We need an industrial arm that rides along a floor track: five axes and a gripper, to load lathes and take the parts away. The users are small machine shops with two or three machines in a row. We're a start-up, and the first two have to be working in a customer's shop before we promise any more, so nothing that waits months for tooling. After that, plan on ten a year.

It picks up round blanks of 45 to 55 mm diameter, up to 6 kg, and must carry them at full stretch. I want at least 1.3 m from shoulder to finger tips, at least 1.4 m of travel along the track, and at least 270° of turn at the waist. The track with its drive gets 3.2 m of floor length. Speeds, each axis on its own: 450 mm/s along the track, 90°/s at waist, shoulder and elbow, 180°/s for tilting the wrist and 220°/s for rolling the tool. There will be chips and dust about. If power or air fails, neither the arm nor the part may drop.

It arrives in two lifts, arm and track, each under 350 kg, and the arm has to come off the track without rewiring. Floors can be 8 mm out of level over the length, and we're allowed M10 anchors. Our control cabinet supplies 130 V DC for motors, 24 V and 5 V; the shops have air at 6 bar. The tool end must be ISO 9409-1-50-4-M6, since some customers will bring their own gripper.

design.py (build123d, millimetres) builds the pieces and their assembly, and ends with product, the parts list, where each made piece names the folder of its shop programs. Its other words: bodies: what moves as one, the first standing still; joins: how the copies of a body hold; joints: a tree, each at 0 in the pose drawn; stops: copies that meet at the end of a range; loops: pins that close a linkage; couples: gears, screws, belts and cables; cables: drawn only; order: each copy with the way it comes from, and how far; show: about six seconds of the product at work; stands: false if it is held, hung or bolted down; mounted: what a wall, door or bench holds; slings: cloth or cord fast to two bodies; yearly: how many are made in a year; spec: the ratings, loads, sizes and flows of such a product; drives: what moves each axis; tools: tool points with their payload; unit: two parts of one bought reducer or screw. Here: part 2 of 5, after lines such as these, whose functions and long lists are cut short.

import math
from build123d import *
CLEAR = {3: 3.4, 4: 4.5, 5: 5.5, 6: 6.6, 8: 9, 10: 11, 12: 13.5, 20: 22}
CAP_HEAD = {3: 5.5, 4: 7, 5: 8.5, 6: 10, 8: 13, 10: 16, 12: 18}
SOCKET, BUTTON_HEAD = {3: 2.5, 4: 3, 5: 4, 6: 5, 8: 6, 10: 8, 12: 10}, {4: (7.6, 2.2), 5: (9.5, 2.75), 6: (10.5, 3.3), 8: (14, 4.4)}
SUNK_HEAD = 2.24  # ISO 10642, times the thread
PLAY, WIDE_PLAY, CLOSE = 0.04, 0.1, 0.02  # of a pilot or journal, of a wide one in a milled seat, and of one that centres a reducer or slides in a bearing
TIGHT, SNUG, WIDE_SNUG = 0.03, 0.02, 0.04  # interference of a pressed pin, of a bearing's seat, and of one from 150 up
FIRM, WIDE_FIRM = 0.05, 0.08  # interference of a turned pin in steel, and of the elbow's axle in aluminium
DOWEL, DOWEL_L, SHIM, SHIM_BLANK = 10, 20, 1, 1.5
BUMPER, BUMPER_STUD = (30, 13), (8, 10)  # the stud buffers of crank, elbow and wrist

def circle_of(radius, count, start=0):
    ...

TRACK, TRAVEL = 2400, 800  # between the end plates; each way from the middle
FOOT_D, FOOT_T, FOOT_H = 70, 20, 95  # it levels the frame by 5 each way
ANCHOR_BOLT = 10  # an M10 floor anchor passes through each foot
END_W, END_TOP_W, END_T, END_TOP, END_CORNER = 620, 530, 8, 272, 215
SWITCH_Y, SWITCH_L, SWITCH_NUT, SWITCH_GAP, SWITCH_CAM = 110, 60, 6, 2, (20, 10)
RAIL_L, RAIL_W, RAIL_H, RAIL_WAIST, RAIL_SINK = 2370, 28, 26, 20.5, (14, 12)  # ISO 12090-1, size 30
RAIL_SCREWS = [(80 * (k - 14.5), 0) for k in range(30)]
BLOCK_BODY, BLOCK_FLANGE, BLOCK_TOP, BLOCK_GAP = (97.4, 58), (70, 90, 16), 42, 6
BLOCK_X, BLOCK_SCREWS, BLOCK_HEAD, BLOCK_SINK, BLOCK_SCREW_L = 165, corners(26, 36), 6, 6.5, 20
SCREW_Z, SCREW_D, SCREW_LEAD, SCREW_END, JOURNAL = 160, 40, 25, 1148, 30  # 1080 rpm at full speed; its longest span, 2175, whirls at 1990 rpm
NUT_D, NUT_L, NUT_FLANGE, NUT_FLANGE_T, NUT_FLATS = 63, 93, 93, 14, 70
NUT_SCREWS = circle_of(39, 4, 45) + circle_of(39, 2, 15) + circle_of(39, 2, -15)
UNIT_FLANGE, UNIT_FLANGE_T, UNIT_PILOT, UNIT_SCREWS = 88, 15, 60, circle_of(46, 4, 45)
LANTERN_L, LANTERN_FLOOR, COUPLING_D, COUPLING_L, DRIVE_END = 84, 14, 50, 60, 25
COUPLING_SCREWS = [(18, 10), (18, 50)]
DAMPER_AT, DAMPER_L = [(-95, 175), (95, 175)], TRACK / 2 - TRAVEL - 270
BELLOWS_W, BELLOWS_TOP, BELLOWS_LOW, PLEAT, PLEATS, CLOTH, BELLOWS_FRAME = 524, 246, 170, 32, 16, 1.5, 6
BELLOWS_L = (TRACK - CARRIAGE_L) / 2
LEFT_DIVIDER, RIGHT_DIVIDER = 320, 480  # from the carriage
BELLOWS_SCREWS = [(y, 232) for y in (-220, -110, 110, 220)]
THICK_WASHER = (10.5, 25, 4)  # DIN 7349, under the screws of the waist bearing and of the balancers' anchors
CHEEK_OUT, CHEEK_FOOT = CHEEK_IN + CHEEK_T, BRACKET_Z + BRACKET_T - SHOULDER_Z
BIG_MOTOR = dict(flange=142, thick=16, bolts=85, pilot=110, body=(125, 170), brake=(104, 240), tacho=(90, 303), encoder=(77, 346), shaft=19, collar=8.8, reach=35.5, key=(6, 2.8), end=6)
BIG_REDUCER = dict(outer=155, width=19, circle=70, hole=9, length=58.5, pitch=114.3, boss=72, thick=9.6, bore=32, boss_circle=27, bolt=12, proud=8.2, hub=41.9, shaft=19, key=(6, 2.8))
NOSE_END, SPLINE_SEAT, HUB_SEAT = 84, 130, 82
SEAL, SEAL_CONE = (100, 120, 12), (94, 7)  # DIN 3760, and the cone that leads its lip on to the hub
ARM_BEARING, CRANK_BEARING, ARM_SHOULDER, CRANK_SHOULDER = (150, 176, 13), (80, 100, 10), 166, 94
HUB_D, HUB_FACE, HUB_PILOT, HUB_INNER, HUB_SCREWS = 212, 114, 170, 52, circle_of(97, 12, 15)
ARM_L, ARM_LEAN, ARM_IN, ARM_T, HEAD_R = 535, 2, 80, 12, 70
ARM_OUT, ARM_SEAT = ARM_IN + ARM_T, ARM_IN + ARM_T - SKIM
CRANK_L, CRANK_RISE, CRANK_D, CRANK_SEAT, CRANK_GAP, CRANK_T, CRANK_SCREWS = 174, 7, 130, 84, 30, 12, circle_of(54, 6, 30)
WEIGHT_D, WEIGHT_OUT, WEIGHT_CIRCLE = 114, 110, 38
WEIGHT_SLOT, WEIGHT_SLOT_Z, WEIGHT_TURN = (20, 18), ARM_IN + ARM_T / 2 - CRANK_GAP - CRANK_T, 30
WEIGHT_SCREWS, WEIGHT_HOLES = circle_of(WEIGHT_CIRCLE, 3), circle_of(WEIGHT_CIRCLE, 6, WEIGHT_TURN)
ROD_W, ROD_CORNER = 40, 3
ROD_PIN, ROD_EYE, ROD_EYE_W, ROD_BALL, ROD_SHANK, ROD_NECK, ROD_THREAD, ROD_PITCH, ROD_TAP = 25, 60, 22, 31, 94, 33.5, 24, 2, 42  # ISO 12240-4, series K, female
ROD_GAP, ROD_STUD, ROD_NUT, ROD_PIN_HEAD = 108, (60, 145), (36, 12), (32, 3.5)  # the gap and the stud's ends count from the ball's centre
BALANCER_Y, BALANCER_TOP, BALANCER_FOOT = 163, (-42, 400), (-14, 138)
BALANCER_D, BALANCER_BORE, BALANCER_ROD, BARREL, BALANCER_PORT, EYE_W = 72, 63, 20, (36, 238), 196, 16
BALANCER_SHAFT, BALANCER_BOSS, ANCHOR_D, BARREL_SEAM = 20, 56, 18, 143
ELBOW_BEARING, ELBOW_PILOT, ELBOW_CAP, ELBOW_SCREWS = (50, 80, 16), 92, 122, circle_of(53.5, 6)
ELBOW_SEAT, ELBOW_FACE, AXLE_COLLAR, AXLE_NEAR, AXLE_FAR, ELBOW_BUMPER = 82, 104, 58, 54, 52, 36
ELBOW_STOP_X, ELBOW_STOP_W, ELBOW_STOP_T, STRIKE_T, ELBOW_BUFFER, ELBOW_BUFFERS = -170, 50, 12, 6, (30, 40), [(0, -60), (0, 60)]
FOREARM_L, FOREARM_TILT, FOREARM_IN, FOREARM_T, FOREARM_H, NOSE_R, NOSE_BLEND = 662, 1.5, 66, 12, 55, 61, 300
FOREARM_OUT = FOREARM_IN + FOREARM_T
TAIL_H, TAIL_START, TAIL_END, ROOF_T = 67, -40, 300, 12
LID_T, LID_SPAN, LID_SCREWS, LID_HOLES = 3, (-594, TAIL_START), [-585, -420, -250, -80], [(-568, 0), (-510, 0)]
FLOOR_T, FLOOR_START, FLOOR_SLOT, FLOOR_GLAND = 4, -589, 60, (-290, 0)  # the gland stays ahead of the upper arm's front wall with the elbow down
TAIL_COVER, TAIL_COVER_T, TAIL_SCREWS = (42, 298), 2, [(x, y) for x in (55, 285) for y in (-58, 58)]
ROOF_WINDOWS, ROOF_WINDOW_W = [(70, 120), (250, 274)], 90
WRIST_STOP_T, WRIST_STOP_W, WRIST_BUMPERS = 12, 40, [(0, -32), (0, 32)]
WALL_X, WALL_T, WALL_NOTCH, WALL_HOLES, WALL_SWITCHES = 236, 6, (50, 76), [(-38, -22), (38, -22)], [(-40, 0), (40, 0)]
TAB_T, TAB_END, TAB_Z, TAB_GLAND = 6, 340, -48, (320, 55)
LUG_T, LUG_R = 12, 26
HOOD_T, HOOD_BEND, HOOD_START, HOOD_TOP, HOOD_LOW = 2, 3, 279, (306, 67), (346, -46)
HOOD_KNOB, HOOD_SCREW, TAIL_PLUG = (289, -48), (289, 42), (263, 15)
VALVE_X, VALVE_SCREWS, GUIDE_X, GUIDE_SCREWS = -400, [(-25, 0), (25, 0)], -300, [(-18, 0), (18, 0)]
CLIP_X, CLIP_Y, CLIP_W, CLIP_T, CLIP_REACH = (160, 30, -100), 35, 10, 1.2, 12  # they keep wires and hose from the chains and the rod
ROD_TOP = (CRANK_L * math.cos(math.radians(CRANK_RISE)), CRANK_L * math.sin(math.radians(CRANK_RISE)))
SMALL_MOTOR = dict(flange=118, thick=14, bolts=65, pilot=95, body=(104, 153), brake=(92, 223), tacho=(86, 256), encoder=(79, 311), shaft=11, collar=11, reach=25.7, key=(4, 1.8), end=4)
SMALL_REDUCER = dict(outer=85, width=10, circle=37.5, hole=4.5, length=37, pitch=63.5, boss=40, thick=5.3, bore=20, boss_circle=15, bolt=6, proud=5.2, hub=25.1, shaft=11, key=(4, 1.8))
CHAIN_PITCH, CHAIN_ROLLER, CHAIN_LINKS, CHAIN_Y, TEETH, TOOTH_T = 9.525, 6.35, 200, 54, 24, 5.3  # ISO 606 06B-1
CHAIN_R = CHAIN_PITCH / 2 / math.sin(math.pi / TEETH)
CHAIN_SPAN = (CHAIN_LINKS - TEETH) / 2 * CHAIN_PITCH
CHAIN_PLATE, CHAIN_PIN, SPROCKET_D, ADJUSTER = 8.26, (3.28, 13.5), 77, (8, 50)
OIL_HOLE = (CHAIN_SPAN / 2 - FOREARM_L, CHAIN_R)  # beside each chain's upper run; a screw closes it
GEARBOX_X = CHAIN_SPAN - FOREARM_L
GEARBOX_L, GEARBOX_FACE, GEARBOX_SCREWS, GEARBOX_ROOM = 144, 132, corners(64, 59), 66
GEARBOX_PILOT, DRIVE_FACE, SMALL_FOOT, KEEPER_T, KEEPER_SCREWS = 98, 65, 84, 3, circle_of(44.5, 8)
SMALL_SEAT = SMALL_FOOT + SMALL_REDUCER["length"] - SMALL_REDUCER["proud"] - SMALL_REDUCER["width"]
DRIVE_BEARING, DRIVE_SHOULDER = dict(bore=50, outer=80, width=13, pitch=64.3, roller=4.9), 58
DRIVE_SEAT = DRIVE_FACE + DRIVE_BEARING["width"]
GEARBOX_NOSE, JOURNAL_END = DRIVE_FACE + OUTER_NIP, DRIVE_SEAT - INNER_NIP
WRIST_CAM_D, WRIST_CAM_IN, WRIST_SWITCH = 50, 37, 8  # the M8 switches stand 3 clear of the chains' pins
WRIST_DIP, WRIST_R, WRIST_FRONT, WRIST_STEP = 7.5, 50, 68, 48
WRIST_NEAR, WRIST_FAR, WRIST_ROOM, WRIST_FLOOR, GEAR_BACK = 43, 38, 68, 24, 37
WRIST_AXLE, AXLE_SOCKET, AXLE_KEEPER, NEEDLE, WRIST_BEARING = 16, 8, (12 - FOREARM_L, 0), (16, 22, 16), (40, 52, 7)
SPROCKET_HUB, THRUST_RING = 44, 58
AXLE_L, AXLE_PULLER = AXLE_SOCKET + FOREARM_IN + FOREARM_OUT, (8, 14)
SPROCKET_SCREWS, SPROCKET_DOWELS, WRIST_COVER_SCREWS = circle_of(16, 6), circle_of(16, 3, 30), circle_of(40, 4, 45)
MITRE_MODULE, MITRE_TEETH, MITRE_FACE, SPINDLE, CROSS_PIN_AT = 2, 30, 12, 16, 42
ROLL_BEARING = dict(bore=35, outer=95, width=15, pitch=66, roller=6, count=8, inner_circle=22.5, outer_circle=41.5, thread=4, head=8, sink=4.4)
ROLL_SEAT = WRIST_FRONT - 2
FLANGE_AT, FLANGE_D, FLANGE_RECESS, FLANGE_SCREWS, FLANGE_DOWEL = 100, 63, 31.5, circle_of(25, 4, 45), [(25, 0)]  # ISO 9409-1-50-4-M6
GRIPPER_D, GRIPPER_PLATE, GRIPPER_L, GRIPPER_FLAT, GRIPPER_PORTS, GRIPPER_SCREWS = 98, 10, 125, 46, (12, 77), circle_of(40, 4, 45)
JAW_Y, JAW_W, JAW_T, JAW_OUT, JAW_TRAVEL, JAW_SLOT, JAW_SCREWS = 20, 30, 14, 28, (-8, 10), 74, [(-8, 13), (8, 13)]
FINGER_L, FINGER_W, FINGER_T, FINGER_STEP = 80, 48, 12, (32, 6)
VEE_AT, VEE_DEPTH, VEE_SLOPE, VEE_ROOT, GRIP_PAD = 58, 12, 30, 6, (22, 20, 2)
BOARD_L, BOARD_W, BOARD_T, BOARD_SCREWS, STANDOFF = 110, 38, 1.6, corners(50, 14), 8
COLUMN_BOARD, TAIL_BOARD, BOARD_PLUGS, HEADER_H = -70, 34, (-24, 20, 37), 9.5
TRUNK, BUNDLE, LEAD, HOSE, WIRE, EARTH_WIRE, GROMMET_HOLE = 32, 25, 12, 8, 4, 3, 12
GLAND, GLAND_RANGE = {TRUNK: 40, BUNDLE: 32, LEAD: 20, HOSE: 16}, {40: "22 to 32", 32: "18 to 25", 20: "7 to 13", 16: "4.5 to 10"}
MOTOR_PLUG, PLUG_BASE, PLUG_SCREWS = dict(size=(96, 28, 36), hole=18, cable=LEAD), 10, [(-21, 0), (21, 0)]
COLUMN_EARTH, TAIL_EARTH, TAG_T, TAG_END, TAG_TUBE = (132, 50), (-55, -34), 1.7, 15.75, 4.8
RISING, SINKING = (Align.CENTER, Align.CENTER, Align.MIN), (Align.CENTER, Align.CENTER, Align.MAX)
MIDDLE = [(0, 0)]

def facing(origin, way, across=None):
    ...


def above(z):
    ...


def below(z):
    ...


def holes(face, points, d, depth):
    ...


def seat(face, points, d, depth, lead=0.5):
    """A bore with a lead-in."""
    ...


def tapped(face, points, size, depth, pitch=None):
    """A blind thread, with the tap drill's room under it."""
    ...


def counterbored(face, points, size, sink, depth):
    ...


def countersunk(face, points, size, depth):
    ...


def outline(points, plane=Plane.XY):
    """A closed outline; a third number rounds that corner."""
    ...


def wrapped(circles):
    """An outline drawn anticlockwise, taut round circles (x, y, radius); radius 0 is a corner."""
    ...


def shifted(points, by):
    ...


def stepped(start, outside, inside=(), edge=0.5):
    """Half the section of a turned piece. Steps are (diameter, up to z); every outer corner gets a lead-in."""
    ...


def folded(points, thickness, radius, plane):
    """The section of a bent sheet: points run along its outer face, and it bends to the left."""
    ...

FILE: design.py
def shim(bore, d):
    """Lies behind an inner ring, which slides off by hand; it is ground to the gap measured on the welded arm and bracket, and preloads the pair by 0.02."""
    with BuildPart() as ring:
        Cylinder(d / 2, SHIM, align=RISING)
        holes(above(SHIM), MIDDLE, bore + 0.3, SHIM)
    return ring.part


def make_arm_shim():
    return shim(ARM_BEARING[0], 159)


def make_crank_shim():
    return shim(CRANK_BEARING[0], 87)


def make_crank_shaft():
    """The end toward +z takes the elbow's reducer."""
    journal, shoulder = CRANK_BEARING[0] - CLOSE, HUB_INNER - SHIM
    with BuildPart() as shaft:
        revolve(stepped(-HUB_INNER - CRANK_BEARING[2] + 0.5, [(journal, -shoulder), (CRANK_SEAT - PLAY, -CRANK_GAP), (CRANK_D, CRANK_GAP), (CRANK_SEAT - PLAY, shoulder), (journal, HUB_SEAT)], [(28, HUB_SEAT - 8), (BIG_REDUCER["bore"], HUB_SEAT)]))
        tapped(above(HUB_SEAT), circle_of(BIG_REDUCER["boss_circle"], 8), BIG_REDUCER["bolt"], 22)
        tapped(above(CRANK_GAP), CRANK_SCREWS, 8, 16)
        tapped(below(-CRANK_GAP), CRANK_SCREWS, 8, 16)
    return shaft.part


def make_crank_web():
    """Its face z = 0 lies on the shaft's collar."""
    with BuildPart() as web:
        extrude(wrapped([(0, 0, CRANK_D / 2), (CRANK_L, 0, WEIGHT_D / 2)]), CRANK_T)
        seat(below(0), MIDDLE, CRANK_SEAT, CRANK_T)
        seat(below(0), [(CRANK_L, 0)], ROD_PIN, CRANK_T)
        holes(below(0), CRANK_SCREWS, CLEAR[8], CRANK_T)
        countersunk(below(0), shifted(WEIGHT_SCREWS, (CRANK_L, 0)), 8, CRANK_T)
    return web.part


def make_counterweight():
    """Its slot passes the edge of the arm's side, even with the elbow's buffers squeezed. It serves on either side, by three of its six holes."""
    high = WEIGHT_OUT - CRANK_GAP - CRANK_T
    with BuildPart() as weight:
        revolve(stepped(0, [(WEIGHT_D, high)], edge=1.5))
        seat(below(0), MIDDLE, ROD_PIN + 0.1, 14)
        tapped(below(0), WEIGHT_HOLES, 8, 16)
        with Locations((-WEIGHT_D / 2, 0, WEIGHT_SLOT_Z)):
            Box(2 * WEIGHT_SLOT[1], WEIGHT_D, WEIGHT_SLOT[0], mode=Mode.SUBTRACT)
    return weight.part


def pin(d, length, bore=0):
    with BuildPart() as shaft:
        revolve(stepped(-length / 2, [(d, length / 2)], [(bore, length / 2)], 1))
    return shaft.part


def sleeve(bore, d, length):
    with BuildPart() as bush:
        revolve(stepped(0, [(d, length)], [(bore, length)], 0.3))
    return bush.part


def make_crank_pin():
    return pin(ROD_PIN + TIGHT, 2 * (CRANK_GAP + CRANK_T + 12))


def make_crank_spacer():
    return sleeve(ROD_PIN + 0.2, 32, CRANK_GAP - ROD_BALL / 2)


ROD_L, ROD_STUD_L = ARM_L - 2 * ROD_GAP, ROD_STUD[1] - ROD_STUD[0]
ROD_FACES = [facing((0, 0, 0), (-1, 0, 0)), facing((ROD_L, 0, 0), (1, 0, 0))]


def make_link_rod():
    with BuildPart() as rod:
        with BuildSketch(Plane.YZ):
            RectangleRounded(ROD_W, ROD_W, ROD_CORNER)
        extrude(amount=ROD_L)
        for face in ROD_FACES:
            tapped(face, MIDDLE, ROD_THREAD, ROD_TAP, ROD_PITCH)  # M24 x 2
    return rod.part


LUG_IN = ROD_BALL / 2 + 0.1
LUG_OUT = LUG_IN + LUG_T


def make_rod_pin():
    """Pressed in up to its head; a washer and screw at the other end keep it in both lugs."""
    end = LUG_OUT - 0.1
    with BuildPart() as shaft:
        revolve(stepped(-LUG_OUT - ROD_PIN_HEAD[1], [(ROD_PIN_HEAD[0], -LUG_OUT), (ROD_PIN + TIGHT, end)]))
        tapped(above(end), MIDDLE, 8, 16)
    return shaft.part


EYE_IN, EYE_OUT = BALANCER_Y - EYE_W / 2 - 0.5, BALANCER_Y + EYE_W / 2 + 0.5


def make_balancer_shaft():
    """Slides through the arm, and is held by the two bosses that are pressed on to it."""
    with BuildPart() as shaft:
        add(pin(BALANCER_SHAFT - CLOSE, 2 * EYE_OUT))
        for face in (above(EYE_OUT), below(-EYE_OUT)):
            tapped(face, MIDDLE, 8, 18)
    return shaft.part


def make_balancer_boss():
    with BuildPart() as boss:
        revolve(stepped(ARM_OUT, [(BALANCER_BOSS, 122), (32, EYE_IN)], [(BALANCER_SHAFT - CLOSE - TIGHT, EYE_IN)], 1))
    return boss.part


def anchor_sleeve(stock=0):
    """Its screw clamps it to the cheek; stock lies on the journal, which is ground for the eye's bush."""
    with BuildPart() as anchor:
        revolve(stepped(CHEEK_OUT, [(28, EYE_IN), (ANCHOR_D - CLOSE + 2 * stock, EYE_OUT)], [(THICK_WASHER[0], EYE_OUT)]))
    return anchor.part


def make_anchor_sleeve():
    return anchor_sleeve()


# ---------------------------------------------------------------- elbow and forearm


def make_elbow_axle():
    """Each of its two seats is pressed through one side only, until the collar stops it; the bearings slide on."""
    end, journal = ELBOW_SEAT + ELBOW_BEARING[2], ELBOW_BEARING[0] - CLOSE
    with BuildPart() as axle:
        revolve(stepped(-end, [(journal, -ELBOW_SEAT), (AXLE_COLLAR, -FOREARM_OUT), (AXLE_NEAR + WIDE_FIRM, -FOREARM_IN), (AXLE_FAR + WIDE_FIRM, FOREARM_OUT - 0.5), (journal, end)], [(25, end)], 0.3))
    return axle.part


def make_elbow_spacer():
    """Faced to fit between the welded links, so that the caps preload both bearings."""
    return sleeve(ELBOW_BEARING[0] + 0.2, AXLE_COLLAR, ELBOW_SEAT - FOREARM_OUT)


def make_elbow_cap():
    shoulder = ELBOW_SEAT + ELBOW_BEARING[2]
    with BuildPart() as cap:
        revolve(stepped(ARM_IN + 0.5, [(ELBOW_PILOT - PLAY, ARM_SEAT), (ELBOW_CAP, ELBOW_FACE)], [(ELBOW_BEARING[1] - SNUG, shoulder), (72, shoulder + 2), (0, ELBOW_FACE)]))
        counterbored(above(ELBOW_FACE), ELBOW_SCREWS, 6, 6.5, ELBOW_FACE - ARM_SEAT)
    return cap.part


LID_Z = FOREARM_H - LID_T
LID_SEAT = facing((0, LID_Z, FOREARM_T / 2), (0, 1, 0), (1, 0, 0))
TAIL_PLUG_SCREWS = shifted([p[::-1] for p in PLUG_SCREWS], TAIL_PLUG)


def forearm_side():
    """Its origin lies on the elbow, the wrist toward -x; the lid lies in the step of the upper edge."""
    with BuildPart() as side:
        with BuildSketch() as shape:
            add(outline([(-FOREARM_L, -FOREARM_H), (TAIL_START - 24, -FOREARM_H), (TAIL_START, -TAIL_H), (TAIL_END, -TAIL_H, 2), (TAIL_END, TAIL_H, 2), (TAIL_START, TAIL_H, 2),
                         (TAIL_START, LID_Z), (LID_SPAN[0], LID_Z), (LID_SPAN[0], FOREARM_H), (-FOREARM_L, FOREARM_H)]))
            with Locations((-FOREARM_L, 0)):
                Circle(NOSE_R)
            fillet([v for v in shape.vertices() if abs(abs(v.Y) - FOREARM_H) < 0.01 and v.X < NOSE_R - FOREARM_L], NOSE_BLEND)
        extrude(amount=FOREARM_T)
        top = above(FOREARM_T)
        holes(top, [(GEARBOX_X, 0)], GEARBOX_PILOT, FOREARM_T)
        holes(top, shifted(GEARBOX_SCREWS, (GEARBOX_X, 0)) + [HOOD_KNOB, HOOD_SCREW], 6, FOREARM_T)
        holes(top, [OIL_HOLE], 5, FOREARM_T)
        holes(top, TAIL_PLUG_SCREWS, CLEAR[4], FOREARM_T)
        holes(top, [TAIL_PLUG], MOTOR_PLUG["hole"], FOREARM_T)
        tapped(LID_SEAT, [(x, 0) for x in LID_SCREWS], 4, 9)
    return side.part


def make_forearm_side():
    """The near one; the wrist's axle is pressed into a socket in its inner face."""
    with BuildPart() as side:
        add(forearm_side())
        seat(above(FOREARM_T), MIDDLE, AXLE_NEAR, FOREARM_T)
        holes(below(0), [(-FOREARM_L, 0)], WRIST_AXLE - TIGHT, AXLE_SOCKET + 0.5)
    return side.part


def make_far_forearm_side():
    """Its outer face is z = 0; the wrist's axle slides through it, and is kept by a washer."""
    with BuildPart() as side:
        add(forearm_side())
        holes(below(0), MIDDLE, AXLE_FAR, FOREARM_T)
        holes(below(0), [(-FOREARM_L, 0)], WRIST_AXLE + CLOSE, FOREARM_T)
        holes(below(0), [AXLE_KEEPER], 4, FOREARM_T)
    return side.part


def make_wrist_stop():
    """A cross between the sides, which leaves the corners to the chains; the wrist housing meets its two buffers."""
    with BuildPart() as stop:
        with BuildSketch() as shape:
            Rectangle(2 * FOREARM_IN, WRIST_STOP_W)
            with Locations((0, FLOOR_T - FOREARM_H)):
                Rectangle(WRIST_STOP_W, FOREARM_H + LID_Z - FLOOR_T - 1, align=(Align.CENTER, Align.MIN))
            fillet([v for v in shape.vertices() if max(abs(v.X), abs(v.Y)) < WRIST_STOP_W / 2 + 0.01], 10)
        extrude(amount=WRIST_STOP_T)
        holes(above(WRIST_STOP_T), WRIST_BUMPERS, BUMPER_STUD[0], WRIST_STOP_T)
    return stop.part


GUIDE_PLACES = [(GUIDE_X, y) for y in (-CHAIN_Y, CHAIN_Y)]
CLIP_WAYS = [(x, 1 if x > FLOOR_SLOT else -1) for x in CLIP_X]  # a clip's screw lies inboard, clear of the chain's sag, except beside the rod's slot
CLIP_SCREWS = [(x, side * (CLIP_Y + way * CLIP_REACH)) for side in (-1, 1) for x, way in CLIP_WAYS]
FLOOR_SCREWS = shifted(VALVE_SCREWS, (VALVE_X, 0)) + [p for place in GUIDE_PLACES for p in shifted(GUIDE_SCREWS, place)] + CLIP_SCREWS


def make_forearm_floor():
    with BuildPart() as floor:
        half = [(FLOOR_START, FOREARM_IN), (WALL_X, FOREARM_IN), (WALL_X, WALL_NOTCH[0] / 2), (FLOOR_SLOT, WALL_NOTCH[0] / 2, 10)]  # the rod swings in the slot
        extrude(outline([(x, -y, *r) for x, y, *r in half] + half[::-1]), FLOOR_T)
        holes(below(0), [FLOOR_GLAND], GLAND[LEAD], FLOOR_T)  # M20 x 1.5
        countersunk(below(0), FLOOR_SCREWS, 4, FLOOR_T)
    return floor.part


def make_strike_plate():
    """Backs the floor where the elbow's buffers meet it."""
    with BuildPart() as plate:
        Box(ELBOW_STOP_W, 2 * FOREARM_IN, STRIKE_T, align=RISING)
    return plate.part


def make_forearm_roof():
    """Its windows lie ahead of the wrist's cams and over the brake board."""
    with BuildPart() as roof:
        with BuildSketch():
            with Locations(((TAIL_START + TAIL_END) / 2, 0)):
                Rectangle(TAIL_END - TAIL_START, 2 * FOREARM_IN)
            for start, end in ROOF_WINDOWS:
                with Locations(((start + end) / 2, 0)):
                    RectangleRounded(end - start, ROOF_WINDOW_W, 8, mode=Mode.SUBTRACT)
        extrude(amount=ROOF_T)
        holes(above(ROOF_T), TAIL_SCREWS, 5, ROOF_T)
    return roof.part


def make_tail_cover():
    with BuildPart() as cover:
        with BuildSketch():
            with Locations((sum(TAIL_COVER) / 2, 0)):
                RectangleRounded(TAIL_COVER[1] - TAIL_COVER[0], 2 * FOREARM_IN, 4)
        extrude(amount=TAIL_COVER_T)
        holes(above(TAIL_COVER_T), TAIL_SCREWS, CLEAR[5], TAIL_COVER_T)
    return cover.part


def make_forearm_wall():
    with BuildPart() as wall:
        with BuildSketch():
            with Locations((0, -ROOF_T / 2)):
                Rectangle(2 * FOREARM_IN, 2 * TAIL_H - ROOF_T)
            with Locations((0, -TAIL_H)):
                RectangleRounded(WALL_NOTCH[0], 2 * WALL_NOTCH[1], 8, mode=Mode.SUBTRACT)  # the rod swings through here
        extrude(amount=WALL_T)
        holes(above(WALL_T), WALL_HOLES, GROMMET_HOLE, WALL_T)
        holes(above(WALL_T), WALL_SWITCHES, WRIST_SWITCH, WALL_T)  # M8 x 1
        holes(above(WALL_T), shifted(BOARD_SCREWS, (0, TAIL_BOARD)), 3, WALL_T)
        holes(above(WALL_T), [TAIL_EARTH], 5, WALL_T)
    return wall.part


def make_rod_lug():
    top = TAIL_H - ROOF_T - ROD_TOP[1]
    with BuildPart() as lug:
        extrude(wrapped([(0, 0, LUG_R), (40, top, 0), (-40, top, 0)]), LUG_T)
        holes(above(LUG_T), MIDDLE, ROD_PIN, LUG_T)
    return lug.part


def make_gland_tab():
    start, inner, outer = WALL_X + WALL_T, WALL_NOTCH[0] / 2, FOREARM_OUT - 1
    with BuildPart() as tab:
        extrude(outline([(start, inner), (TAB_END, inner, 3), (TAB_END, outer, 3), (TAIL_END + 1, outer), (TAIL_END + 1, FOREARM_IN), (start, FOREARM_IN)]), TAB_T / 2, both=True)
        holes(above(TAB_T / 2), [TAB_GLAND], GLAND[BUNDLE], TAB_T)  # M32 x 1.5
    return tab.part


LID_POINTS = [(x, y * (FOREARM_IN + FOREARM_T / 2)) for x in LID_SCREWS for y in (-1, 1)]


def make_forearm_lid():
    with BuildPart() as lid:
        with BuildSketch():
            with Locations((sum(LID_SPAN) / 2, 0)):
                RectangleRounded(LID_SPAN[1] - LID_SPAN[0] - 1, 2 * FOREARM_OUT, 2)
        extrude(amount=LID_T)
        holes(above(LID_T), LID_POINTS, CLEAR[4], LID_T)
        holes(above(LID_T), LID_HOLES, GROMMET_HOLE, LID_T)
    return lid.part


HOOD_L, HOOD_W = math.dist(HOOD_TOP, HOOD_LOW), FOREARM_OUT + HOOD_T
HOOD_SLOPE = Vector(HOOD_LOW[0] - HOOD_TOP[0], 0, HOOD_LOW[1] - HOOD_TOP[1]).normalized()
HOOD_PLANE = Plane((HOOD_TOP[0], 0, HOOD_TOP[1]), x_dir=HOOD_SLOPE, z_dir=(HOOD_SLOPE.Z, 0, -HOOD_SLOPE.X))


def on_hood(x, z):
    """A point of the forearm's side, as (along the hood's slope, in from its outer face)."""
    p = HOOD_PLANE.to_local_coords(Vector(x, 0, z))
    return p.X, p.Z


HOOD_FLANGE = [(0, 0), (HOOD_L, 0), (HOOD_L, 8), (*on_hood(HOOD_START, -TAIL_H), 3), (*on_hood(HOOD_START, TAIL_H), 3), (0, 8)]
HOOD_HOLES = [on_hood(*HOOD_KNOB), on_hood(*HOOD_SCREW)]


def make_rear_hood():
    """Lies on its sloping face, both flanges up."""
    with BuildPart() as hood:
        extrude(folded([(-HOOD_W, 90), (-HOOD_W, 0), (HOOD_W, 0), (HOOD_W, 90)], HOOD_T, HOOD_BEND, Plane.YZ), 2 * HOOD_L, both=True)
        extrude(outline(HOOD_FLANGE, Plane.XZ), HOOD_W + 1, both=True, mode=Mode.INTERSECT)
        holes(Plane.XZ.offset(HOOD_W).location, HOOD_HOLES, CLEAR[6], 2 * HOOD_W)
    return hood.part


GUIDE_H = FOREARM_H - FLOOR_T - CHAIN_R - CHAIN_PLATE / 2 - 0.3


def make_chain_guide():
    with BuildPart() as guide:
        extrude(outline([(-40, 0), (40, 0), (40, GUIDE_H - 3), (28, GUIDE_H), (-28, GUIDE_H), (-40, GUIDE_H - 3)], Plane.XZ), 8, both=True)
        holes(above(GUIDE_H), GUIDE_SCREWS, 4, GUIDE_H)
    return guide.part


# ---------------------------------------------------------------- wrist drives


GEARBOX_UNDERSIDE, GEARBOX_BUMPERS = facing((0, -TAIL_H, ARM_IN + ARM_T / 2), (0, -1, 0), (1, 0, 0)), [(-ELBOW_BUMPER, 0), (ELBOW_BUMPER, 0)]


def make_wrist_gearbox():
    """Serves on either side; the front hole of its underside takes the buffer that meets the upper arm."""
    r = SMALL_REDUCER
    with BuildPart() as box:
        with BuildSketch(Plane.XY.offset(FOREARM_OUT)):
            RectangleRounded(GEARBOX_L, 2 * TAIL_H, 4)
        extrude(amount=GEARBOX_FACE - FOREARM_OUT)
        revolve(stepped(GEARBOX_NOSE, [(GEARBOX_PILOT - WIDE_PLAY, FOREARM_OUT + 1)]))
        face = above(GEARBOX_FACE)
        seat(face, MIDDLE, SMALL_MOTOR["pilot"] + PLAY, 3.5)
        seat(above(GEARBOX_FACE - 3.5), MIDDLE, r["outer"] + CLOSE, GEARBOX_FACE - 3.5 - SMALL_SEAT)
        holes(face, MIDDLE, GEARBOX_ROOM, GEARBOX_FACE - DRIVE_SEAT)
        seat(below(GEARBOX_NOSE), MIDDLE, DRIVE_BEARING["outer"] + CLOSE, DRIVE_SEAT - GEARBOX_NOSE)
        counterbored(face, GEARBOX_SCREWS, 6, 10, GEARBOX_FACE - FOREARM_OUT)
        tapped(face, circle_of(SMALL_MOTOR["bolts"], 4, 45), 8, 18)
        tapped(above(SMALL_SEAT), circle_of(r["circle"], 12), 4, 11.5)
        tapped(below(GEARBOX_NOSE), KEEPER_SCREWS, 3, 8)
        tapped(GEARBOX_UNDERSIDE, GEARBOX_BUMPERS, BUMPER_STUD[0], BUMPER_STUD[1] + 3)
    return box.part


def make_keeper_ring():
    with BuildPart() as ring:
        Cylinder(GEARBOX_PILOT / 2 - 0.5, KEEPER_T, align=RISING)
        holes(below(0), MIDDLE, 70, KEEPER_T)
        countersunk(below(0), KEEPER_SCREWS, 3, KEEPER_T)
    return ring.part


def tooth_gaps(start):
    """The gaps of an ISO 606 sprocket, the first at the angle start."""
    bed, flank, half = 0.505 * CHAIN_ROLLER, 0.12 * CHAIN_ROLLER * (TEETH + 2), math.radians(70 - 45 / TEETH)
    rim = SPROCKET_D / 2 + 0.5
    meet = Vector(CHAIN_R - bed * math.cos(half), bed * math.sin(half))
    centre = Vector(CHAIN_R - (bed + flank) * math.cos(half), (bed + flank) * math.sin(half))
    turn = math.atan2(centre.Y, centre.X) - math.acos((centre.length ** 2 + rim ** 2 - flank ** 2) / (2 * centre.length * rim))
    tip = Vector(rim * math.cos(turn), rim * math.sin(turn))
    with BuildSketch() as gap:
        with BuildLine():
            ThreePointArc(meet, (CHAIN_R - bed, 0), (meet.X, -meet.Y))
            RadiusArc(meet, tip, -flank)
            RadiusArc((meet.X, -meet.Y), (tip.X, -tip.Y), flank)
            Polyline(tip, (rim + 1, tip.Y), (rim + 1, -tip.Y), (tip.X, -tip.Y))
        make_face()
    with BuildSketch(Plane.XY.offset(CHAIN_Y)) as gaps:
        with PolarLocations(0, TEETH, start):
            add(gap.sketch)
    return gaps.sketch


TEETH_IN, TEETH_OUT = CHAIN_Y - TOOTH_T / 2, CHAIN_Y + TOOTH_T / 2


def make_drive_sprocket():
    """Half a boss on its inner face covers the axis's switch on one side of zero."""
    r = SMALL_REDUCER
    with BuildPart() as sprocket:
        revolve(stepped(WRIST_CAM_IN, [(WRIST_CAM_D, TEETH_IN), (SPROCKET_D, TEETH_OUT), (DRIVE_SHOULDER, DRIVE_FACE), (DRIVE_BEARING["bore"] + SNUG, JOURNAL_END), (r["bore"] - CLOSE, SMALL_FOOT + 3)]))
        extrude(tooth_gaps(0), TOOTH_T, both=True, mode=Mode.SUBTRACT)
        with Locations((0, WRIST_CAM_D / 2, TEETH_IN)):
            Box(SPROCKET_D, WRIST_CAM_D, TEETH_IN - WRIST_CAM_IN, align=SINKING, mode=Mode.SUBTRACT)
        tapped(above(JOURNAL_END), circle_of(r["boss_circle"], 8), r["bolt"], 11)
    return sprocket.part


def make_small_clamp_ring():
    """Lies between cup and sprocket, and clamps the bearing's inner ring. Eight M6 carry 200 N m through it."""
    r = SMALL_REDUCER
    with BuildPart() as ring:
        revolve(stepped(DRIVE_SEAT, [(DRIVE_SHOULDER, SMALL_FOOT - 2), (r["boss"], SMALL_FOOT)], [(r["bore"], SMALL_FOOT)], 0.3))
        holes(above(SMALL_FOOT), circle_of(r["boss_circle"], 8), CLEAR[r["bolt"]], SMALL_FOOT - DRIVE_SEAT)
    return ring.part

# ---------------------------------------------------------------- wrist and hand


def make_wrist_sprocket():
    with BuildPart() as sprocket:
        revolve(stepped(GEAR_BACK, [(WRIST_BEARING[0] + SNUG, GEAR_BACK + WRIST_BEARING[2]), (SPROCKET_HUB, TEETH_IN), (SPROCKET_D, TEETH_OUT)], [(WRIST_AXLE + 2, TEETH_OUT - NEEDLE[2] - 0.5), (NEEDLE[1] - TIGHT, TEETH_OUT)]))
        extrude(tooth_gaps(WRIST_DIP), TOOTH_T, both=True, mode=Mode.SUBTRACT)
        holes(above(TEETH_OUT), SPROCKET_SCREWS, CLEAR[4], TEETH_OUT - GEAR_BACK)
        holes(above(TEETH_OUT), SPROCKET_DOWELS, 4 - TIGHT, TEETH_OUT - GEAR_BACK)  # the dowels carry the torque
    return sprocket.part


def make_wrist_spacer():
    """A thrust cup, faced to fit the welded fork; its rim runs on the sprocket, outside the screws' heads."""
    with BuildPart() as cup:
        revolve(stepped(TEETH_OUT + 0.1, [(50, FOREARM_IN)], [(41, TEETH_OUT + 5), (WRIST_AXLE + 0.1, FOREARM_IN)], 0.3))
    return cup.part


def make_wrist_axle():
    """With its keeper off, a screw in the thread of its far end draws it out."""
    with BuildPart() as axle:
        add(pin(WRIST_AXLE, AXLE_L))  # h5, the race of two HK1616
        tapped(above(AXLE_L / 2), MIDDLE, *AXLE_PULLER)
    return axle.part


WRIST_NOSE = facing((-WRIST_FRONT, 0, 0), (-1, 0, 0), (0, 1, 0))


def make_wrist_housing():
    """Tilts about z, with the open side up; the tool points along -x."""
    b, front = ROLL_BEARING, WRIST_NOSE
    with BuildPart() as housing:
        with BuildSketch(Plane.XY.offset(-WRIST_NEAR)):
            add(wrapped([(0, 0, WRIST_R), (-WRIST_STEP, WRIST_R, 0), (-WRIST_STEP, -WRIST_R, 0)]))
        extrude(amount=WRIST_NEAR + WRIST_FAR)
        with Locations(front):
            Cylinder(GRIPPER_D / 2, WRIST_FRONT - WRIST_STEP, align=SINKING)
        seat(above(WRIST_FAR), MIDDLE, WRIST_ROOM, WRIST_FAR + WRIST_FLOOR)
        tapped(above(WRIST_FAR), WRIST_COVER_SCREWS, 4, 10)
        seat(below(-WRIST_NEAR), MIDDLE, WRIST_BEARING[0] + PLAY, WRIST_NEAR - GEAR_BACK)
        holes(below(-GEAR_BACK), MIDDLE, WRIST_AXLE + 2, GEAR_BACK - WRIST_FLOOR)
        holes(below(-GEAR_BACK), SPROCKET_SCREWS + SPROCKET_DOWELS, 4, GEAR_BACK - WRIST_FLOOR)
        holes(front, MIDDLE, b["outer"] + PLAY, WRIST_FRONT - ROLL_SEAT)
        holes(front, MIDDLE, b["pitch"] + b["roller"], WRIST_FRONT - ROLL_SEAT + 1)
        holes(front, MIDDLE, WRIST_ROOM - 2, WRIST_FRONT - 19)
        tapped(front * Pos(0, 0, ROLL_SEAT - WRIST_FRONT), circle_of(b["outer_circle"], b["count"]), 4, 10.5)
    return housing.part


COVER_FACE = GEAR_BACK + WRIST_BEARING[2] + 2


def make_wrist_cover():
    with BuildPart() as cover:
        revolve(stepped(WRIST_FAR - 2, [(WRIST_ROOM - PLAY, WRIST_FAR), (92, COVER_FACE)], [(WRIST_BEARING[1] - SNUG, GEAR_BACK + WRIST_BEARING[2]), (48, COVER_FACE)]))
        counterbored(above(COVER_FACE), WRIST_COVER_SCREWS, 4, 4.4, COVER_FACE - WRIST_FAR)
    return cover.part


def make_thrust_ring():
    """Faced to fit between the wrist's cover and the roll sprocket, so that a side load can't draw the bearing out of the cover."""
    return sleeve(SPROCKET_HUB + WIDE_PLAY, THRUST_RING, TEETH_IN - COVER_FACE - PLAY)


GEAR_HUB, CROSS_PIN_FACE = GEAR_BACK + 13, facing((SPINDLE / 2, 0, CROSS_PIN_AT), (1, 0, 0))


def make_tool_flange():
    """ISO 9409-1-50-4-M6, in one piece with the spindle of the roll gear."""
    b, back = ROLL_BEARING, ROLL_SEAT + ROLL_BEARING["width"]
    with BuildPart() as flange:
        revolve(stepped(26, [(SPINDLE - PLAY, GEAR_HUB), (24, ROLL_SEAT), (b["bore"] - PLAY, back), (b["pitch"] - b["roller"] - 2, back + 2), (FLANGE_D, FLANGE_AT)]))
        face = above(FLANGE_AT)
        seat(face, MIDDLE, FLANGE_RECESS, 6)
        tapped(face, FLANGE_SCREWS, 6, 10)
        holes(face, FLANGE_DOWEL, 6, 8)
        counterbored(face, circle_of(b["inner_circle"], b["count"], 180 / b["count"]), 4, 5, FLANGE_AT - back)
        holes(CROSS_PIN_FACE, MIDDLE, 5, SPINDLE)
    return flange.part


def make_gripper_plate():
    with BuildPart() as plate:
        revolve(stepped(-4, [(FLANGE_RECESS - PLAY, 0), (GRIPPER_D, GRIPPER_PLATE)], [(20, GRIPPER_PLATE)]))
        top = above(GRIPPER_PLATE)
        counterbored(top, FLANGE_SCREWS, 6, 6.2, GRIPPER_PLATE)
        holes(top, FLANGE_DOWEL, 6, GRIPPER_PLATE)
        holes(top, GRIPPER_SCREWS, 6, GRIPPER_PLATE)
    return plate.part


VEE_W = VEE_DEPTH / math.tan(math.radians(VEE_SLOPE))
FINGER_OUTLINE = [(-FINGER_W / 2, 0, 3), (FINGER_W / 2, 0, 3), (FINGER_W / 2, 30), (FINGER_W / 4, FINGER_L, 1), (-FINGER_W / 4, FINGER_L, 1), (-FINGER_W / 2, 30)]
PAD_FACES = [Pos(0, VEE_AT, VEE_DEPTH - FINGER_STEP[1]) * Rot(-side * VEE_SLOPE, 0, 0) * below(0) * Pos(0, -side * (GRIP_PAD[1] / 2 + 0.6 * VEE_ROOT)) for side in (-1, 1)]


def make_finger():
    """Its face z = 0 lies on a jaw. The tip steps inward, and its padded vee of 120 degrees centres round work from 40 to 70 across."""
    start, step = FINGER_STEP
    with BuildPart() as finger:
        extrude(outline(FINGER_OUTLINE, Plane.XY.offset(-step)), step + FINGER_T)
        with Locations((0, start, 0)):
            Box(FINGER_W, 2 * start, step, align=(Align.CENTER, Align.MAX, Align.MAX), mode=Mode.SUBTRACT)
        extrude(outline([(VEE_AT - VEE_W, -step), (VEE_AT, VEE_DEPTH - step, VEE_ROOT), (VEE_AT + VEE_W, -step)], Plane.YZ), FINGER_W, both=True, mode=Mode.SUBTRACT)
        counterbored(above(FINGER_T), JAW_SCREWS, 5, 5.4, FINGER_T)
    return finger.part


def make_finger_pad():
    with BuildPart() as pad:
        Box(*GRIP_PAD, align=RISING)
    return pad.part


def make_brake_board():
    with BuildPart() as board:
        Box(BOARD_L, BOARD_W, BOARD_T, align=RISING)
        holes(above(BOARD_T), BOARD_SCREWS, 3.2, BOARD_T)
    return board.part


# ---------------------------------------------------------------- bought: fasteners


def hexagon(across_flats, start, high, mode=Mode.ADD):
    with BuildSketch(Plane.XY.offset(start)) as sketch:
        RegularPolygon(across_flats / 2, 6, major_radius=False)
    extrude(sketch.sketch, high, mode=mode)


def cap_screw(d, length, head=None):
    high = head or d
    with BuildPart() as screw:
        revolve(stepped(-length, [(d, 0), (CAP_HEAD[d], high)], edge=0.3))
        hexagon(SOCKET[d - 2 if head else d], high, -high / 2, Mode.SUBTRACT)
    return screw.part


def sunk_screw(d, length):
    head = SUNK_HEAD * d / 2
    with BuildPart() as screw:
        revolve(outline([(0, -length), (d / 2, -length), (d / 2, d / 2 - head), (head, 0), (0, 0)], Plane.XZ))
        hexagon(0.62 * d, 0, -0.4 * d, Mode.SUBTRACT)
    return screw.part


def button_screw(d, length):
    head, high = BUTTON_HEAD[d]
    with BuildPart() as screw:
        revolve(outline([(0, -length), (d / 2, -length), (d / 2, 0), (head / 2, 0), (head / 2, 0.3 * high), (0.45 * d, high), (0, high)], Plane.XZ))
        hexagon(0.62 * d, high, -0.6 * high, Mode.SUBTRACT)
    return screw.part


def nut(d, across_flats, high):
    with BuildPart() as part:
        hexagon(across_flats, 0, high)
        holes(above(high), MIDDLE, d, high)
    return part.part


def plain_ring(bore, d, high):
    with BuildPart() as ring:
        revolve(stepped(0, [(d, high)], [(bore, high)], 0))
    return ring.part


def rod(d, length):
    with BuildPart() as dowel:
        revolve(stepped(0, [(d, length)]))
    return dowel.part


def make_knob():
    with BuildPart() as knob:
        revolve(stepped(-12, [(6, 0), (14, 10), (32, 20)], edge=1))
        with Locations((0, 0, 15)), PolarLocations(18, 8):
            Cylinder(4, 10, mode=Mode.SUBTRACT)
    return knob.part


def stud_buffer(size):
    with BuildPart() as bumper:
        revolve(stepped(-BUMPER_STUD[1], [(BUMPER_STUD[0], 0), size]))
    return bumper.part


NIPPLE_THREAD = (6, 5.5)


def make_grease_nipple():
    with BuildPart() as nipple:
        revolve(stepped(-NIPPLE_THREAD[1], [(NIPPLE_THREAD[0], 3), (4.9, 6.5), (6.5, 10.5)], [(2, 10.5)], 0.3))
        hexagon(7, 0, 3)
    return nipple.part


def make_standoff():
    with BuildPart() as post:
        hexagon(5.5, 0, STANDOFF)
        Cylinder(1.5, 6, align=SINKING)
        holes(above(STANDOFF), MIDDLE, 3, 6)
    return post.part


# ---------------------------------------------------------------- bought: bearings, seals and gearing


def ball_bearing(size, ring):
    """One ring; the row of balls is drawn as a bead on the inner one."""
    bore, d, width = size
    pitch, ball = (bore + d) / 4, min(0.14 * (d - bore), 0.3 * width)
    with BuildPart() as bearing:
        if ring == "outer":
            revolve(stepped(0, [(d, width)], [(2 * pitch + ball, width)], 0.3))
        else:
            revolve(stepped(0, [(2 * pitch - ball, width)], [(bore, width)], 0.3))
        with Locations((0, 0, width / 2)):
            Torus(pitch, ball + 0.03 * (ring == "outer"), mode=Mode.SUBTRACT if ring == "outer" else Mode.ADD)
    return bearing.part


def roller_bearing(b, ring):
    """One ring of a crossed roller bearing, plain or bolted; the rollers are drawn as a ridge on the inner one."""
    p, h, high = b["pitch"] / 2, 0.707 * b["roller"], b["width"]
    c = high / 2
    with BuildPart() as bearing:
        if ring == "outer":
            revolve(outline([(p + 0.25, 0), (b["outer"] / 2, 0), (b["outer"] / 2, high), (p + 0.25, high), (p + 0.25, c + h), (p + 0.25 + h, c), (p + 0.25, c - h)], Plane.XZ))
        else:
            revolve(outline([(b["bore"] / 2, 0), (p - 0.25, 0), (p - 0.25, c - h), (p, c - h), (p + h, c), (p, c + h), (p - 0.25, c + h), (p - 0.25, high), (b["bore"] / 2, high)], Plane.XZ))
        if "thread" in b and ring == "outer":
            holes(above(high), circle_of(b["outer_circle"], b["count"]), CLEAR[b["thread"]], high)
            holes(above(high), circle_of(b["outer_circle"], b["count"]), b["head"], b["sink"])
        elif "thread" in b:
            holes(above(high), circle_of(b["inner_circle"], b["count"]), b["thread"], high)
    return bearing.part


def make_needle_bearing():
    return plain_ring(NEEDLE[0] + PLAY, *NEEDLE[1:])


def make_shaft_seal():
    r, out, w = SEAL[0] / 2, SEAL[1] / 2, SEAL[2]
    with BuildPart() as seal:
        revolve(outline([(r + 2.6, 0), (out - 0.7, 0), (out, 1.2), (out, w), (out - 2.6, w), (out - 2.6, 3.4), (r + 3.6, 3.4), (r + 3.6, w - 0.6), (r + 2.6, w - 0.6), (r, 0.72 * w), (r + 2.4, 3.4)], Plane.XZ))
    return seal.part


def circular_spline(r):
    with BuildPart() as ring:
        revolve(stepped(0, [(r["outer"], r["width"])], [(1.002 * r["pitch"], r["width"])]))
        holes(above(r["width"]), circle_of(r["circle"], 12), r["hole"], r["width"])
    return ring.part


def flexspline(r):
    out, t, low, boss = 0.4965 * r["pitch"], 0.012 * r["pitch"], r["proud"] + r["width"] - r["length"], r["boss"] / 2
    with BuildPart() as cup:
        revolve(outline([(r["bore"] / 2, low), (boss, low), (boss, low + t / 2), (out - 4 * t, low + t / 2), (out - t / 2, low + 4 * t), (out - t / 2, -t), (out, 0), (out, r["width"]), (out - 1.5 * t, r["width"]),
                         (out - 1.5 * t, low + 4.5 * t), (out - 4.5 * t, low + 1.5 * t), (boss, low + 1.5 * t), (boss, low + r["thick"]), (r["bore"] / 2, low + r["thick"])], Plane.XZ))
        holes(above(low + r["thick"]), circle_of(r["boss_circle"], 8), CLEAR[r["bolt"]], r["thick"])
    return cup.part


def keyway(shaft, key, start, length, mode):
    with Locations((0, (shaft / 2 + key[1]) / 2, start)):
        Box(key[0], shaft / 2 + key[1], length, align=RISING, mode=mode)


def wave_generator(r):
    top = r["width"] + r["proud"]
    with BuildPart() as plug:
        revolve(stepped(0, [(0.95 * r["pitch"], r["width"] - 0.3), (r["hub"], top)], [(r["shaft"], top)]))
        with Locations((0, 0, r["width"] - 0.3)):
            Torus(0.41 * r["pitch"], 0.028 * r["pitch"], mode=Mode.SUBTRACT)  # the gap between the races of its thin bearing
        keyway(r["shaft"], r["key"], 0, top, Mode.SUBTRACT)
    return plug.part


def make_chain():
    """06B-1, round two sprockets of the same size. A turnbuckle in the middle of each run tensions and times it, passes over the guide, and never reaches a wheel."""
    run, half = (CHAIN_LINKS - TEETH) // 2, TEETH // 2
    side = [Vector(k * CHAIN_PITCH, CHAIN_R) for k in range(run)] + [Vector(CHAIN_SPAN, 0) + Vector(0, CHAIN_R).rotate(Axis.Z, -360 * k / TEETH) for k in range(half)]
    pins = side + [Vector(CHAIN_SPAN, 0) - p for p in side]
    with BuildPart() as chain:
        with BuildSketch(Plane.XY.offset(2.86), Plane.XY.offset(-5.37)):
            with Locations((CHAIN_SPAN / 2, 0)):
                SlotCenterToCenter(CHAIN_SPAN, 2 * CHAIN_R + CHAIN_PLATE)
                SlotCenterToCenter(CHAIN_SPAN, 2 * CHAIN_R - CHAIN_PLATE, mode=Mode.SUBTRACT)
        extrude(amount=2.51)
        with Locations(*pins):
            Cylinder(CHAIN_ROLLER / 2, 5.72)
            Cylinder(CHAIN_PIN[0] / 2, CHAIN_PIN[1])
        with BuildSketch(Plane.YZ.offset(CHAIN_SPAN / 2)):
            with Locations((-CHAIN_R, 0), (CHAIN_R, 0)):
                RegularPolygon(ADJUSTER[0] / 2, 6, major_radius=False)
        extrude(amount=ADJUSTER[1] / 2, both=True)
    return chain.part


def mitre_gear(bore, back):
    """Straight teeth; the cone's apex is the origin."""
    m, r = MITRE_MODULE, MITRE_MODULE * MITRE_TEETH / 2
    cone, s, pressure = r * math.sqrt(2), math.sqrt(0.5), math.radians(20)
    toe = 1 - MITRE_FACE / cone
    flank = []
    for high in (-1.25 * m, -0.6 * m, 0, 0.6 * m, 1.2 * m):
        a = math.acos(cone * math.cos(pressure) / (cone + high))
        turn = (math.pi * m / 4 + 0.06) / cone + math.tan(a) - a - math.tan(pressure) + pressure
        flank.append(((cone + high) * math.sin(turn), (cone + high) * math.cos(turn) - cone))
    gap = flank + [(-x, y) for x, y in flank[::-1]]
    ends = [outline([(k * x, k * y) for x, y in gap], Plane((k * r, 0, k * r), x_dir=(0, -1, 0), z_dir=(1, 0, 1))) for k in (toe - 0.02, 1.02)]
    with BuildPart() as cutter:
        loft(ends, ruled=True)
    with BuildPart() as gear:
        hub = [(15, GEAR_BACK), (15, back)] if back > GEAR_BACK else []
        revolve(outline([(bore / 2, toe * (r + 2 * m * s)), (toe * (r - 2 * m * s), toe * (r + 2 * m * s)), (toe * (r + m * s), toe * (r - m * s)), (r + m * s, r - m * s), (2 * r - GEAR_BACK, GEAR_BACK), *hub, (bore / 2, back)], Plane.XZ))
        with PolarLocations(0, MITRE_TEETH):
            add(cutter.part, mode=Mode.SUBTRACT)
    return gear.part


def make_driving_mitre_gear():
    with BuildPart() as gear:
        add(mitre_gear(WRIST_AXLE + 2, GEAR_BACK))
        holes(above(GEAR_BACK), SPROCKET_SCREWS + SPROCKET_DOWELS, 4, GEAR_BACK)
    return gear.part


def make_driven_mitre_gear():
    with BuildPart() as gear:
        add(mitre_gear(SPINDLE, GEAR_HUB))
        holes(facing((15, 0, CROSS_PIN_AT), (1, 0, 0)), MIDDLE, 5, 30)
    return gear.part


ROD_END_FACE = facing((0, -ROD_SHANK, 0), (0, -1, 0), (0, 0, 1))


def make_rod_end():
    """The shank points to -y."""
    with BuildPart() as eye:
        Cylinder(ROD_EYE / 2, ROD_EYE_W)
        with Locations(ROD_END_FACE * above(-ROD_SHANK / 2)):
            Cylinder(ROD_NECK / 2, ROD_SHANK / 2, align=RISING)
            Cone(ROD_EYE_W / 2 - 1, ROD_NECK / 2, ROD_SHANK / 2 - ROD_EYE / 2 + 4, align=SINKING)
        with BuildSketch(Plane(ROD_END_FACE)):
            RegularPolygon(ROD_NUT[0] / 2, 6, major_radius=False)
        extrude(amount=-ROD_NUT[1])
        holes(ROD_END_FACE, MIDDLE, ROD_THREAD, ROD_TAP)
        Sphere(21.45, mode=Mode.SUBTRACT)
    return eye.part


def make_rod_end_ball():
    with BuildPart() as ball:
        Sphere(21.4)
        Cylinder(ROD_EYE / 2, ROD_BALL, mode=Mode.INTERSECT)
        Cylinder(ROD_PIN / 2, ROD_BALL, mode=Mode.SUBTRACT)
    return ball.part


# ---------------------------------------------------------------- bought: DC servo motors; the flange's face is z = 0


def motor_earth(m):
    """The head of the earth screw on the rear end shield."""
    return facing((m["body"][0] / 2 + 4, 0, m["body"][1] - 10), (1, 0, 0))


def motor_case(m):
    d, end = m["body"]
    with BuildPart() as case:
        with BuildSketch():
            RectangleRounded(m["flange"], m["flange"], 10)
        extrude(amount=m["thick"])
        revolve(stepped(-3, [(m["pilot"], 1), (d + 4, m["thick"] + 22), (d, end - 34), (d + 2, end)], edge=1))
        revolve(stepped(-3, [(25.1, m["thick"] + 8), (0.62 * d, end - 12), (15.1, end)], edge=0), mode=Mode.SUBTRACT)
        holes(above(m["thick"]), circle_of(m["bolts"], 4, 45), CLEAR[8], m["thick"])
        for x, y in circle_of(1, 4, 45):  # brush caps
            with Locations(facing((x * (d / 2 + 4), y * (d / 2 + 4), end - 17), (x, y, 0))):
                Cylinder(10, 8, align=SINKING)
        with Locations(motor_earth(m)):
            Cylinder(4, 5, align=SINKING)
        plate = [(d / 2 - 1, end / 3), (d / 2 + 0.6, end / 3), (d / 2 + 0.6, end / 2), (d / 2 - 1, end / 2)]
        revolve(outline(plate, Plane.XZ.rotated((0, 0, -30))), revolution_arc=60)  # the type plate
    return case.part


def motor_armature(m):
    """Shaft with its key, winding, commutator, brake disc, tachometer rotor and encoder disc."""
    (d, end), brake, tacho = m["body"], m["brake"][1], m["tacho"][1]
    with BuildPart() as rotor:
        revolve(stepped(-m["reach"], [(m["shaft"], -m["collar"]), (25, m["thick"] + 12), (0.62 * d - 2, end - 42), (0.36 * d, end - 16), (15, end + 24), (0.6 * d, end + 32), (15, brake + 8), (0.4 * d, tacho - 6), (8, tacho + 16), (0.4 * d, tacho + 18)], edge=0))
        keyway(m["shaft"], (m["key"][0], m["key"][1] - 0.3), 2 - m["reach"], m["reach"] - m["collar"] - 4, Mode.ADD)
        holes(below(-m["reach"]), MIDDLE, m["end"], 3 * m["end"])
    return rotor.part


def motor_brake(m):
    start, (d, end) = m["body"][1], m["brake"]
    with BuildPart() as brake:
        revolve(stepped(start, [(d + 8, start + 16), (d - 8, end - 8), (d, end)], [(0.6 * m["body"][0] + 4, start + 33), (15.1, end)], 1))
        with Locations((0, 0, start + 16)), PolarLocations(d / 2 - 4, 12, 15):
            Box(8, 9, end - start - 24, align=RISING)  # ribs
        with Locations((d / 2 - 3, 0, start + 20)):
            Box(14, 22, 22, align=RISING)  # its terminals
    return brake.part


def motor_outlet(m):
    """Where the motor's cable leaves, toward the flange."""
    return below(m["brake"][1] + 6) * Pos(m["brake"][0] / 2 + LEAD / 2 + 5, 0)


def motor_encoder(m):
    start, (d, middle), (cap, end) = m["brake"][1], m["tacho"], m["encoder"]
    x = motor_outlet(m).position.X
    with BuildPart() as encoder:
        revolve(stepped(start, [(d, middle), (cap - 6, middle + 5), (cap, end - 1)], [(0.4 * m["body"][0] + 4, middle + 22), (0, end - 1)], 1.5))
        with Locations((0, 0, middle - 14)), PolarLocations(d / 2 - 2, 6, 30):
            Cylinder(5, 14, align=RISING)  # heads of the tie rods
        with Locations((x - 8, 0, start + 6)):
            Box(36, 22, 24, align=RISING)
        holes(motor_outlet(m), MIDDLE, LEAD + 0.5, 18)
        with Locations((0, 0, end - 1)):
            Box(0.42 * cap, 0.66 * cap, 1, align=RISING)  # rating plate
            with Locations((0, -0.4 * cap), (0, 0.4 * cap)):
                Cylinder(2.5, 1, align=RISING)  # the cap's screws
    return encoder.part


# ---------------------------------------------------------------- bought: track


def make_levelling_foot():
    with BuildPart() as foot:
        revolve(stepped(0, [(FOOT_D, FOOT_T), (20, FOOT_H)], edge=1.5))
        hexagon(30, FOOT_T, 10)
        holes(above(FOOT_H), MIDDLE, CLEAR[ANCHOR_BOLT], FOOT_H)
    return foot.part


def rail_section(play=0):
    w, waist, top = RAIL_W / 2 + play, RAIL_WAIST / 2 + play, RAIL_H + play
    half = [(w, 0), (w, 0.45 * RAIL_H), (waist, 0.58 * RAIL_H), (waist, 0.68 * RAIL_H), (w, 0.8 * RAIL_H), (w, top - 1.3), (w - 1.3, top)]
    return outline(half + [(-y, z) for y, z in half[::-1]], Plane.YZ)


def make_guide_rail():
    with BuildPart() as rail:
        extrude(rail_section(), RAIL_L / 2, both=True)
        holes(above(RAIL_H), RAIL_SCREWS, CLEAR[8], RAIL_H)
        holes(above(RAIL_H), RAIL_SCREWS, *RAIL_SINK)
    return rail.part


# The grease nipples of the blocks face the bellows, and the nut's stands on the edge of its flange; all are reached by pushing the bellows back
BLOCK_NIPPLE, NUT_NIPPLE = facing((BLOCK_BODY[0] / 2, 0, 34), (1, 0, 0)), facing((-NUT_FLANGE / 2, 0, NUT_FLANGE_T / 2), (-1, 0, 0))


def make_guide_block():
    """Preloaded, so it holds down as well as up. At full reach the worst of the four carries 1.6 kN, a twenty-fourth of its rating."""
    with BuildPart() as block:
        with Locations((0, 0, BLOCK_GAP)):
            Box(*BLOCK_BODY, BLOCK_TOP - BLOCK_GAP - 1, align=RISING)
        with Locations((0, 0, BLOCK_TOP)):
            Box(*BLOCK_FLANGE, align=SINKING)
        extrude(rail_section(CLOSE), BLOCK_BODY[0], both=True, mode=Mode.SUBTRACT)  # the balls in this gap are left out
        holes(above(BLOCK_TOP), BLOCK_SCREWS, 10, BLOCK_FLANGE[2])
        holes(BLOCK_NIPPLE, MIDDLE, NIPPLE_THREAD[0], 8)
    return block.part


UNIT_END = TRACK / 2 + END_T + LANTERN_FLOOR - 2
COUPLING_AT = TRACK / 2 + END_T + LANTERN_L - BIG_MOTOR["collar"] - COUPLING_L


def make_ball_screw():
    with BuildPart() as screw:
        revolve(stepped(-UNIT_END, [(JOURNAL + SNUG, -SCREW_END), (SCREW_D, SCREW_END), (JOURNAL + SNUG, COUPLING_AT), (DRIVE_END, COUPLING_AT + COUPLING_L / 2 - 1)]))
    return screw.part


def make_ball_nut():
    with BuildPart() as part:
        revolve(stepped(NUT_FLANGE_T - NUT_L, [(NUT_D, 0), (NUT_FLANGE, NUT_FLANGE_T)], [(SCREW_D + PLAY, NUT_FLANGE_T)]))
        Box(NUT_FLANGE, NUT_FLATS + 2, 2 * NUT_L, mode=Mode.INTERSECT)
        holes(above(NUT_FLANGE_T), NUT_SCREWS, CLEAR[8], NUT_FLANGE_T)
        holes(NUT_NIPPLE, MIDDLE, NIPPLE_THREAD[0], 8)
    return part.part


def screw_support(fixed):
    """Its flange lies inside the end plate, on z = 0. Both hold the screw's end straight in a pair of bearings. The fixed one takes the thrust; in the other the pair slides."""
    start, end = SCREW_END - TRACK / 2, UNIT_END - TRACK / 2
    with BuildPart() as unit:
        with BuildSketch():
            RectangleRounded(UNIT_FLANGE, UNIT_FLANGE, 6)
        extrude(amount=-UNIT_FLANGE_T)
        revolve(stepped(start + (1 if fixed else 4), [(UNIT_PILOT, end)]))
        revolve(stepped(start, [(44.1, start + 10), (50.1, end - 10), (44.1, end)] if fixed else [(50.1, end)], edge=0), mode=Mode.SUBTRACT)
        holes(above(0), UNIT_SCREWS, 8, UNIT_FLANGE_T)
    return unit.part


def make_support_inner_ring():
    start, end = SCREW_END - TRACK / 2, UNIT_END - TRACK / 2
    with BuildPart() as ring:
        revolve(stepped(start, [(44, start + 10.05), (50, end - 10.05), (44, end)], [(JOURNAL, end)], 0))
    return ring.part


COUPLING_TOP, COUPLING_HOLES = facing((0, 0, 0), (0, 1, 0), (1, 0, 0)), [(x, -z) for x, z in COUPLING_SCREWS]


def make_coupling():
    with BuildPart() as coupling:
        revolve(stepped(0, [(COUPLING_D, 22), (COUPLING_D - 6, COUPLING_L - 22), (COUPLING_D, COUPLING_L)], [(DRIVE_END, COUPLING_L / 2), (BIG_MOTOR["shaft"], COUPLING_L)]))
        keyway(BIG_MOTOR["shaft"], BIG_MOTOR["key"], COUPLING_L / 2, COUPLING_L / 2, Mode.SUBTRACT)
        with Locations(*[(COUPLING_D / 4, 0, z) for _, z in COUPLING_SCREWS]):
            Box(COUPLING_D / 2, 1.5, 20, mode=Mode.SUBTRACT)
        counterbored(COUPLING_TOP * above(COUPLING_D / 2), COUPLING_HOLES, 5, COUPLING_D / 2 - 6, COUPLING_D / 2)
        holes(COUPLING_TOP, COUPLING_HOLES, 5, COUPLING_D / 2)
    return coupling.part


def make_damper():
    """z = 0 is the end plate's inner face."""
    with BuildPart() as damper:
        revolve(stepped(-DAMPER_L, [(17, 14 - DAMPER_L), (20, 24)]))
    return damper.part


def proximity_switch(d):
    """Senses at z = 0; the cable leaves at the far end."""
    with BuildPart() as switch:
        revolve(stepped(0, [(d, SWITCH_L - 8), (0.75 * d, SWITCH_L)]))
    return switch.part


def bellows_section(inset, wall, z=0):
    """An inverted U."""
    y, top = BELLOWS_W / 2 - inset, BELLOWS_TOP - inset
    return outline([(-y, BELLOWS_LOW), (wall - y, BELLOWS_LOW), (wall - y, top - wall), (y - wall, top - wall), (y - wall, BELLOWS_LOW), (y, BELLOWS_LOW), (y, top), (-y, top)], Plane.XY.offset(z))


def bellows(divider):
    """Two packs of pleats with a guide frame between them; z runs out from the carriage."""
    with BuildPart() as folds:
        for start, end in ((BELLOWS_FRAME, divider - BELLOWS_FRAME / 2), (divider + BELLOWS_FRAME / 2, BELLOWS_L - BELLOWS_FRAME)):
            loft([bellows_section(PLEAT * (1 - k % 2), 2 * CLOTH, start + (end - start) * k / (2 * PLEATS)) for k in range(2 * PLEATS + 1)], ruled=True)
        extrude(bellows_section(0, PLEAT + 2 * CLOTH, divider), BELLOWS_FRAME / 2, both=True)
    return folds.part


def make_left_bellows():
    return bellows(LEFT_DIVIDER)


def make_right_bellows():
    return bellows(RIGHT_DIVIDER)


def make_bellows_end_frame():
    with BuildPart() as frame:
        extrude(bellows_section(0, PLEAT + 2 * CLOTH), BELLOWS_FRAME, dir=(0, 0, -1))
        holes(above(0), BELLOWS_SCREWS, 5, BELLOWS_FRAME)
    return frame.part
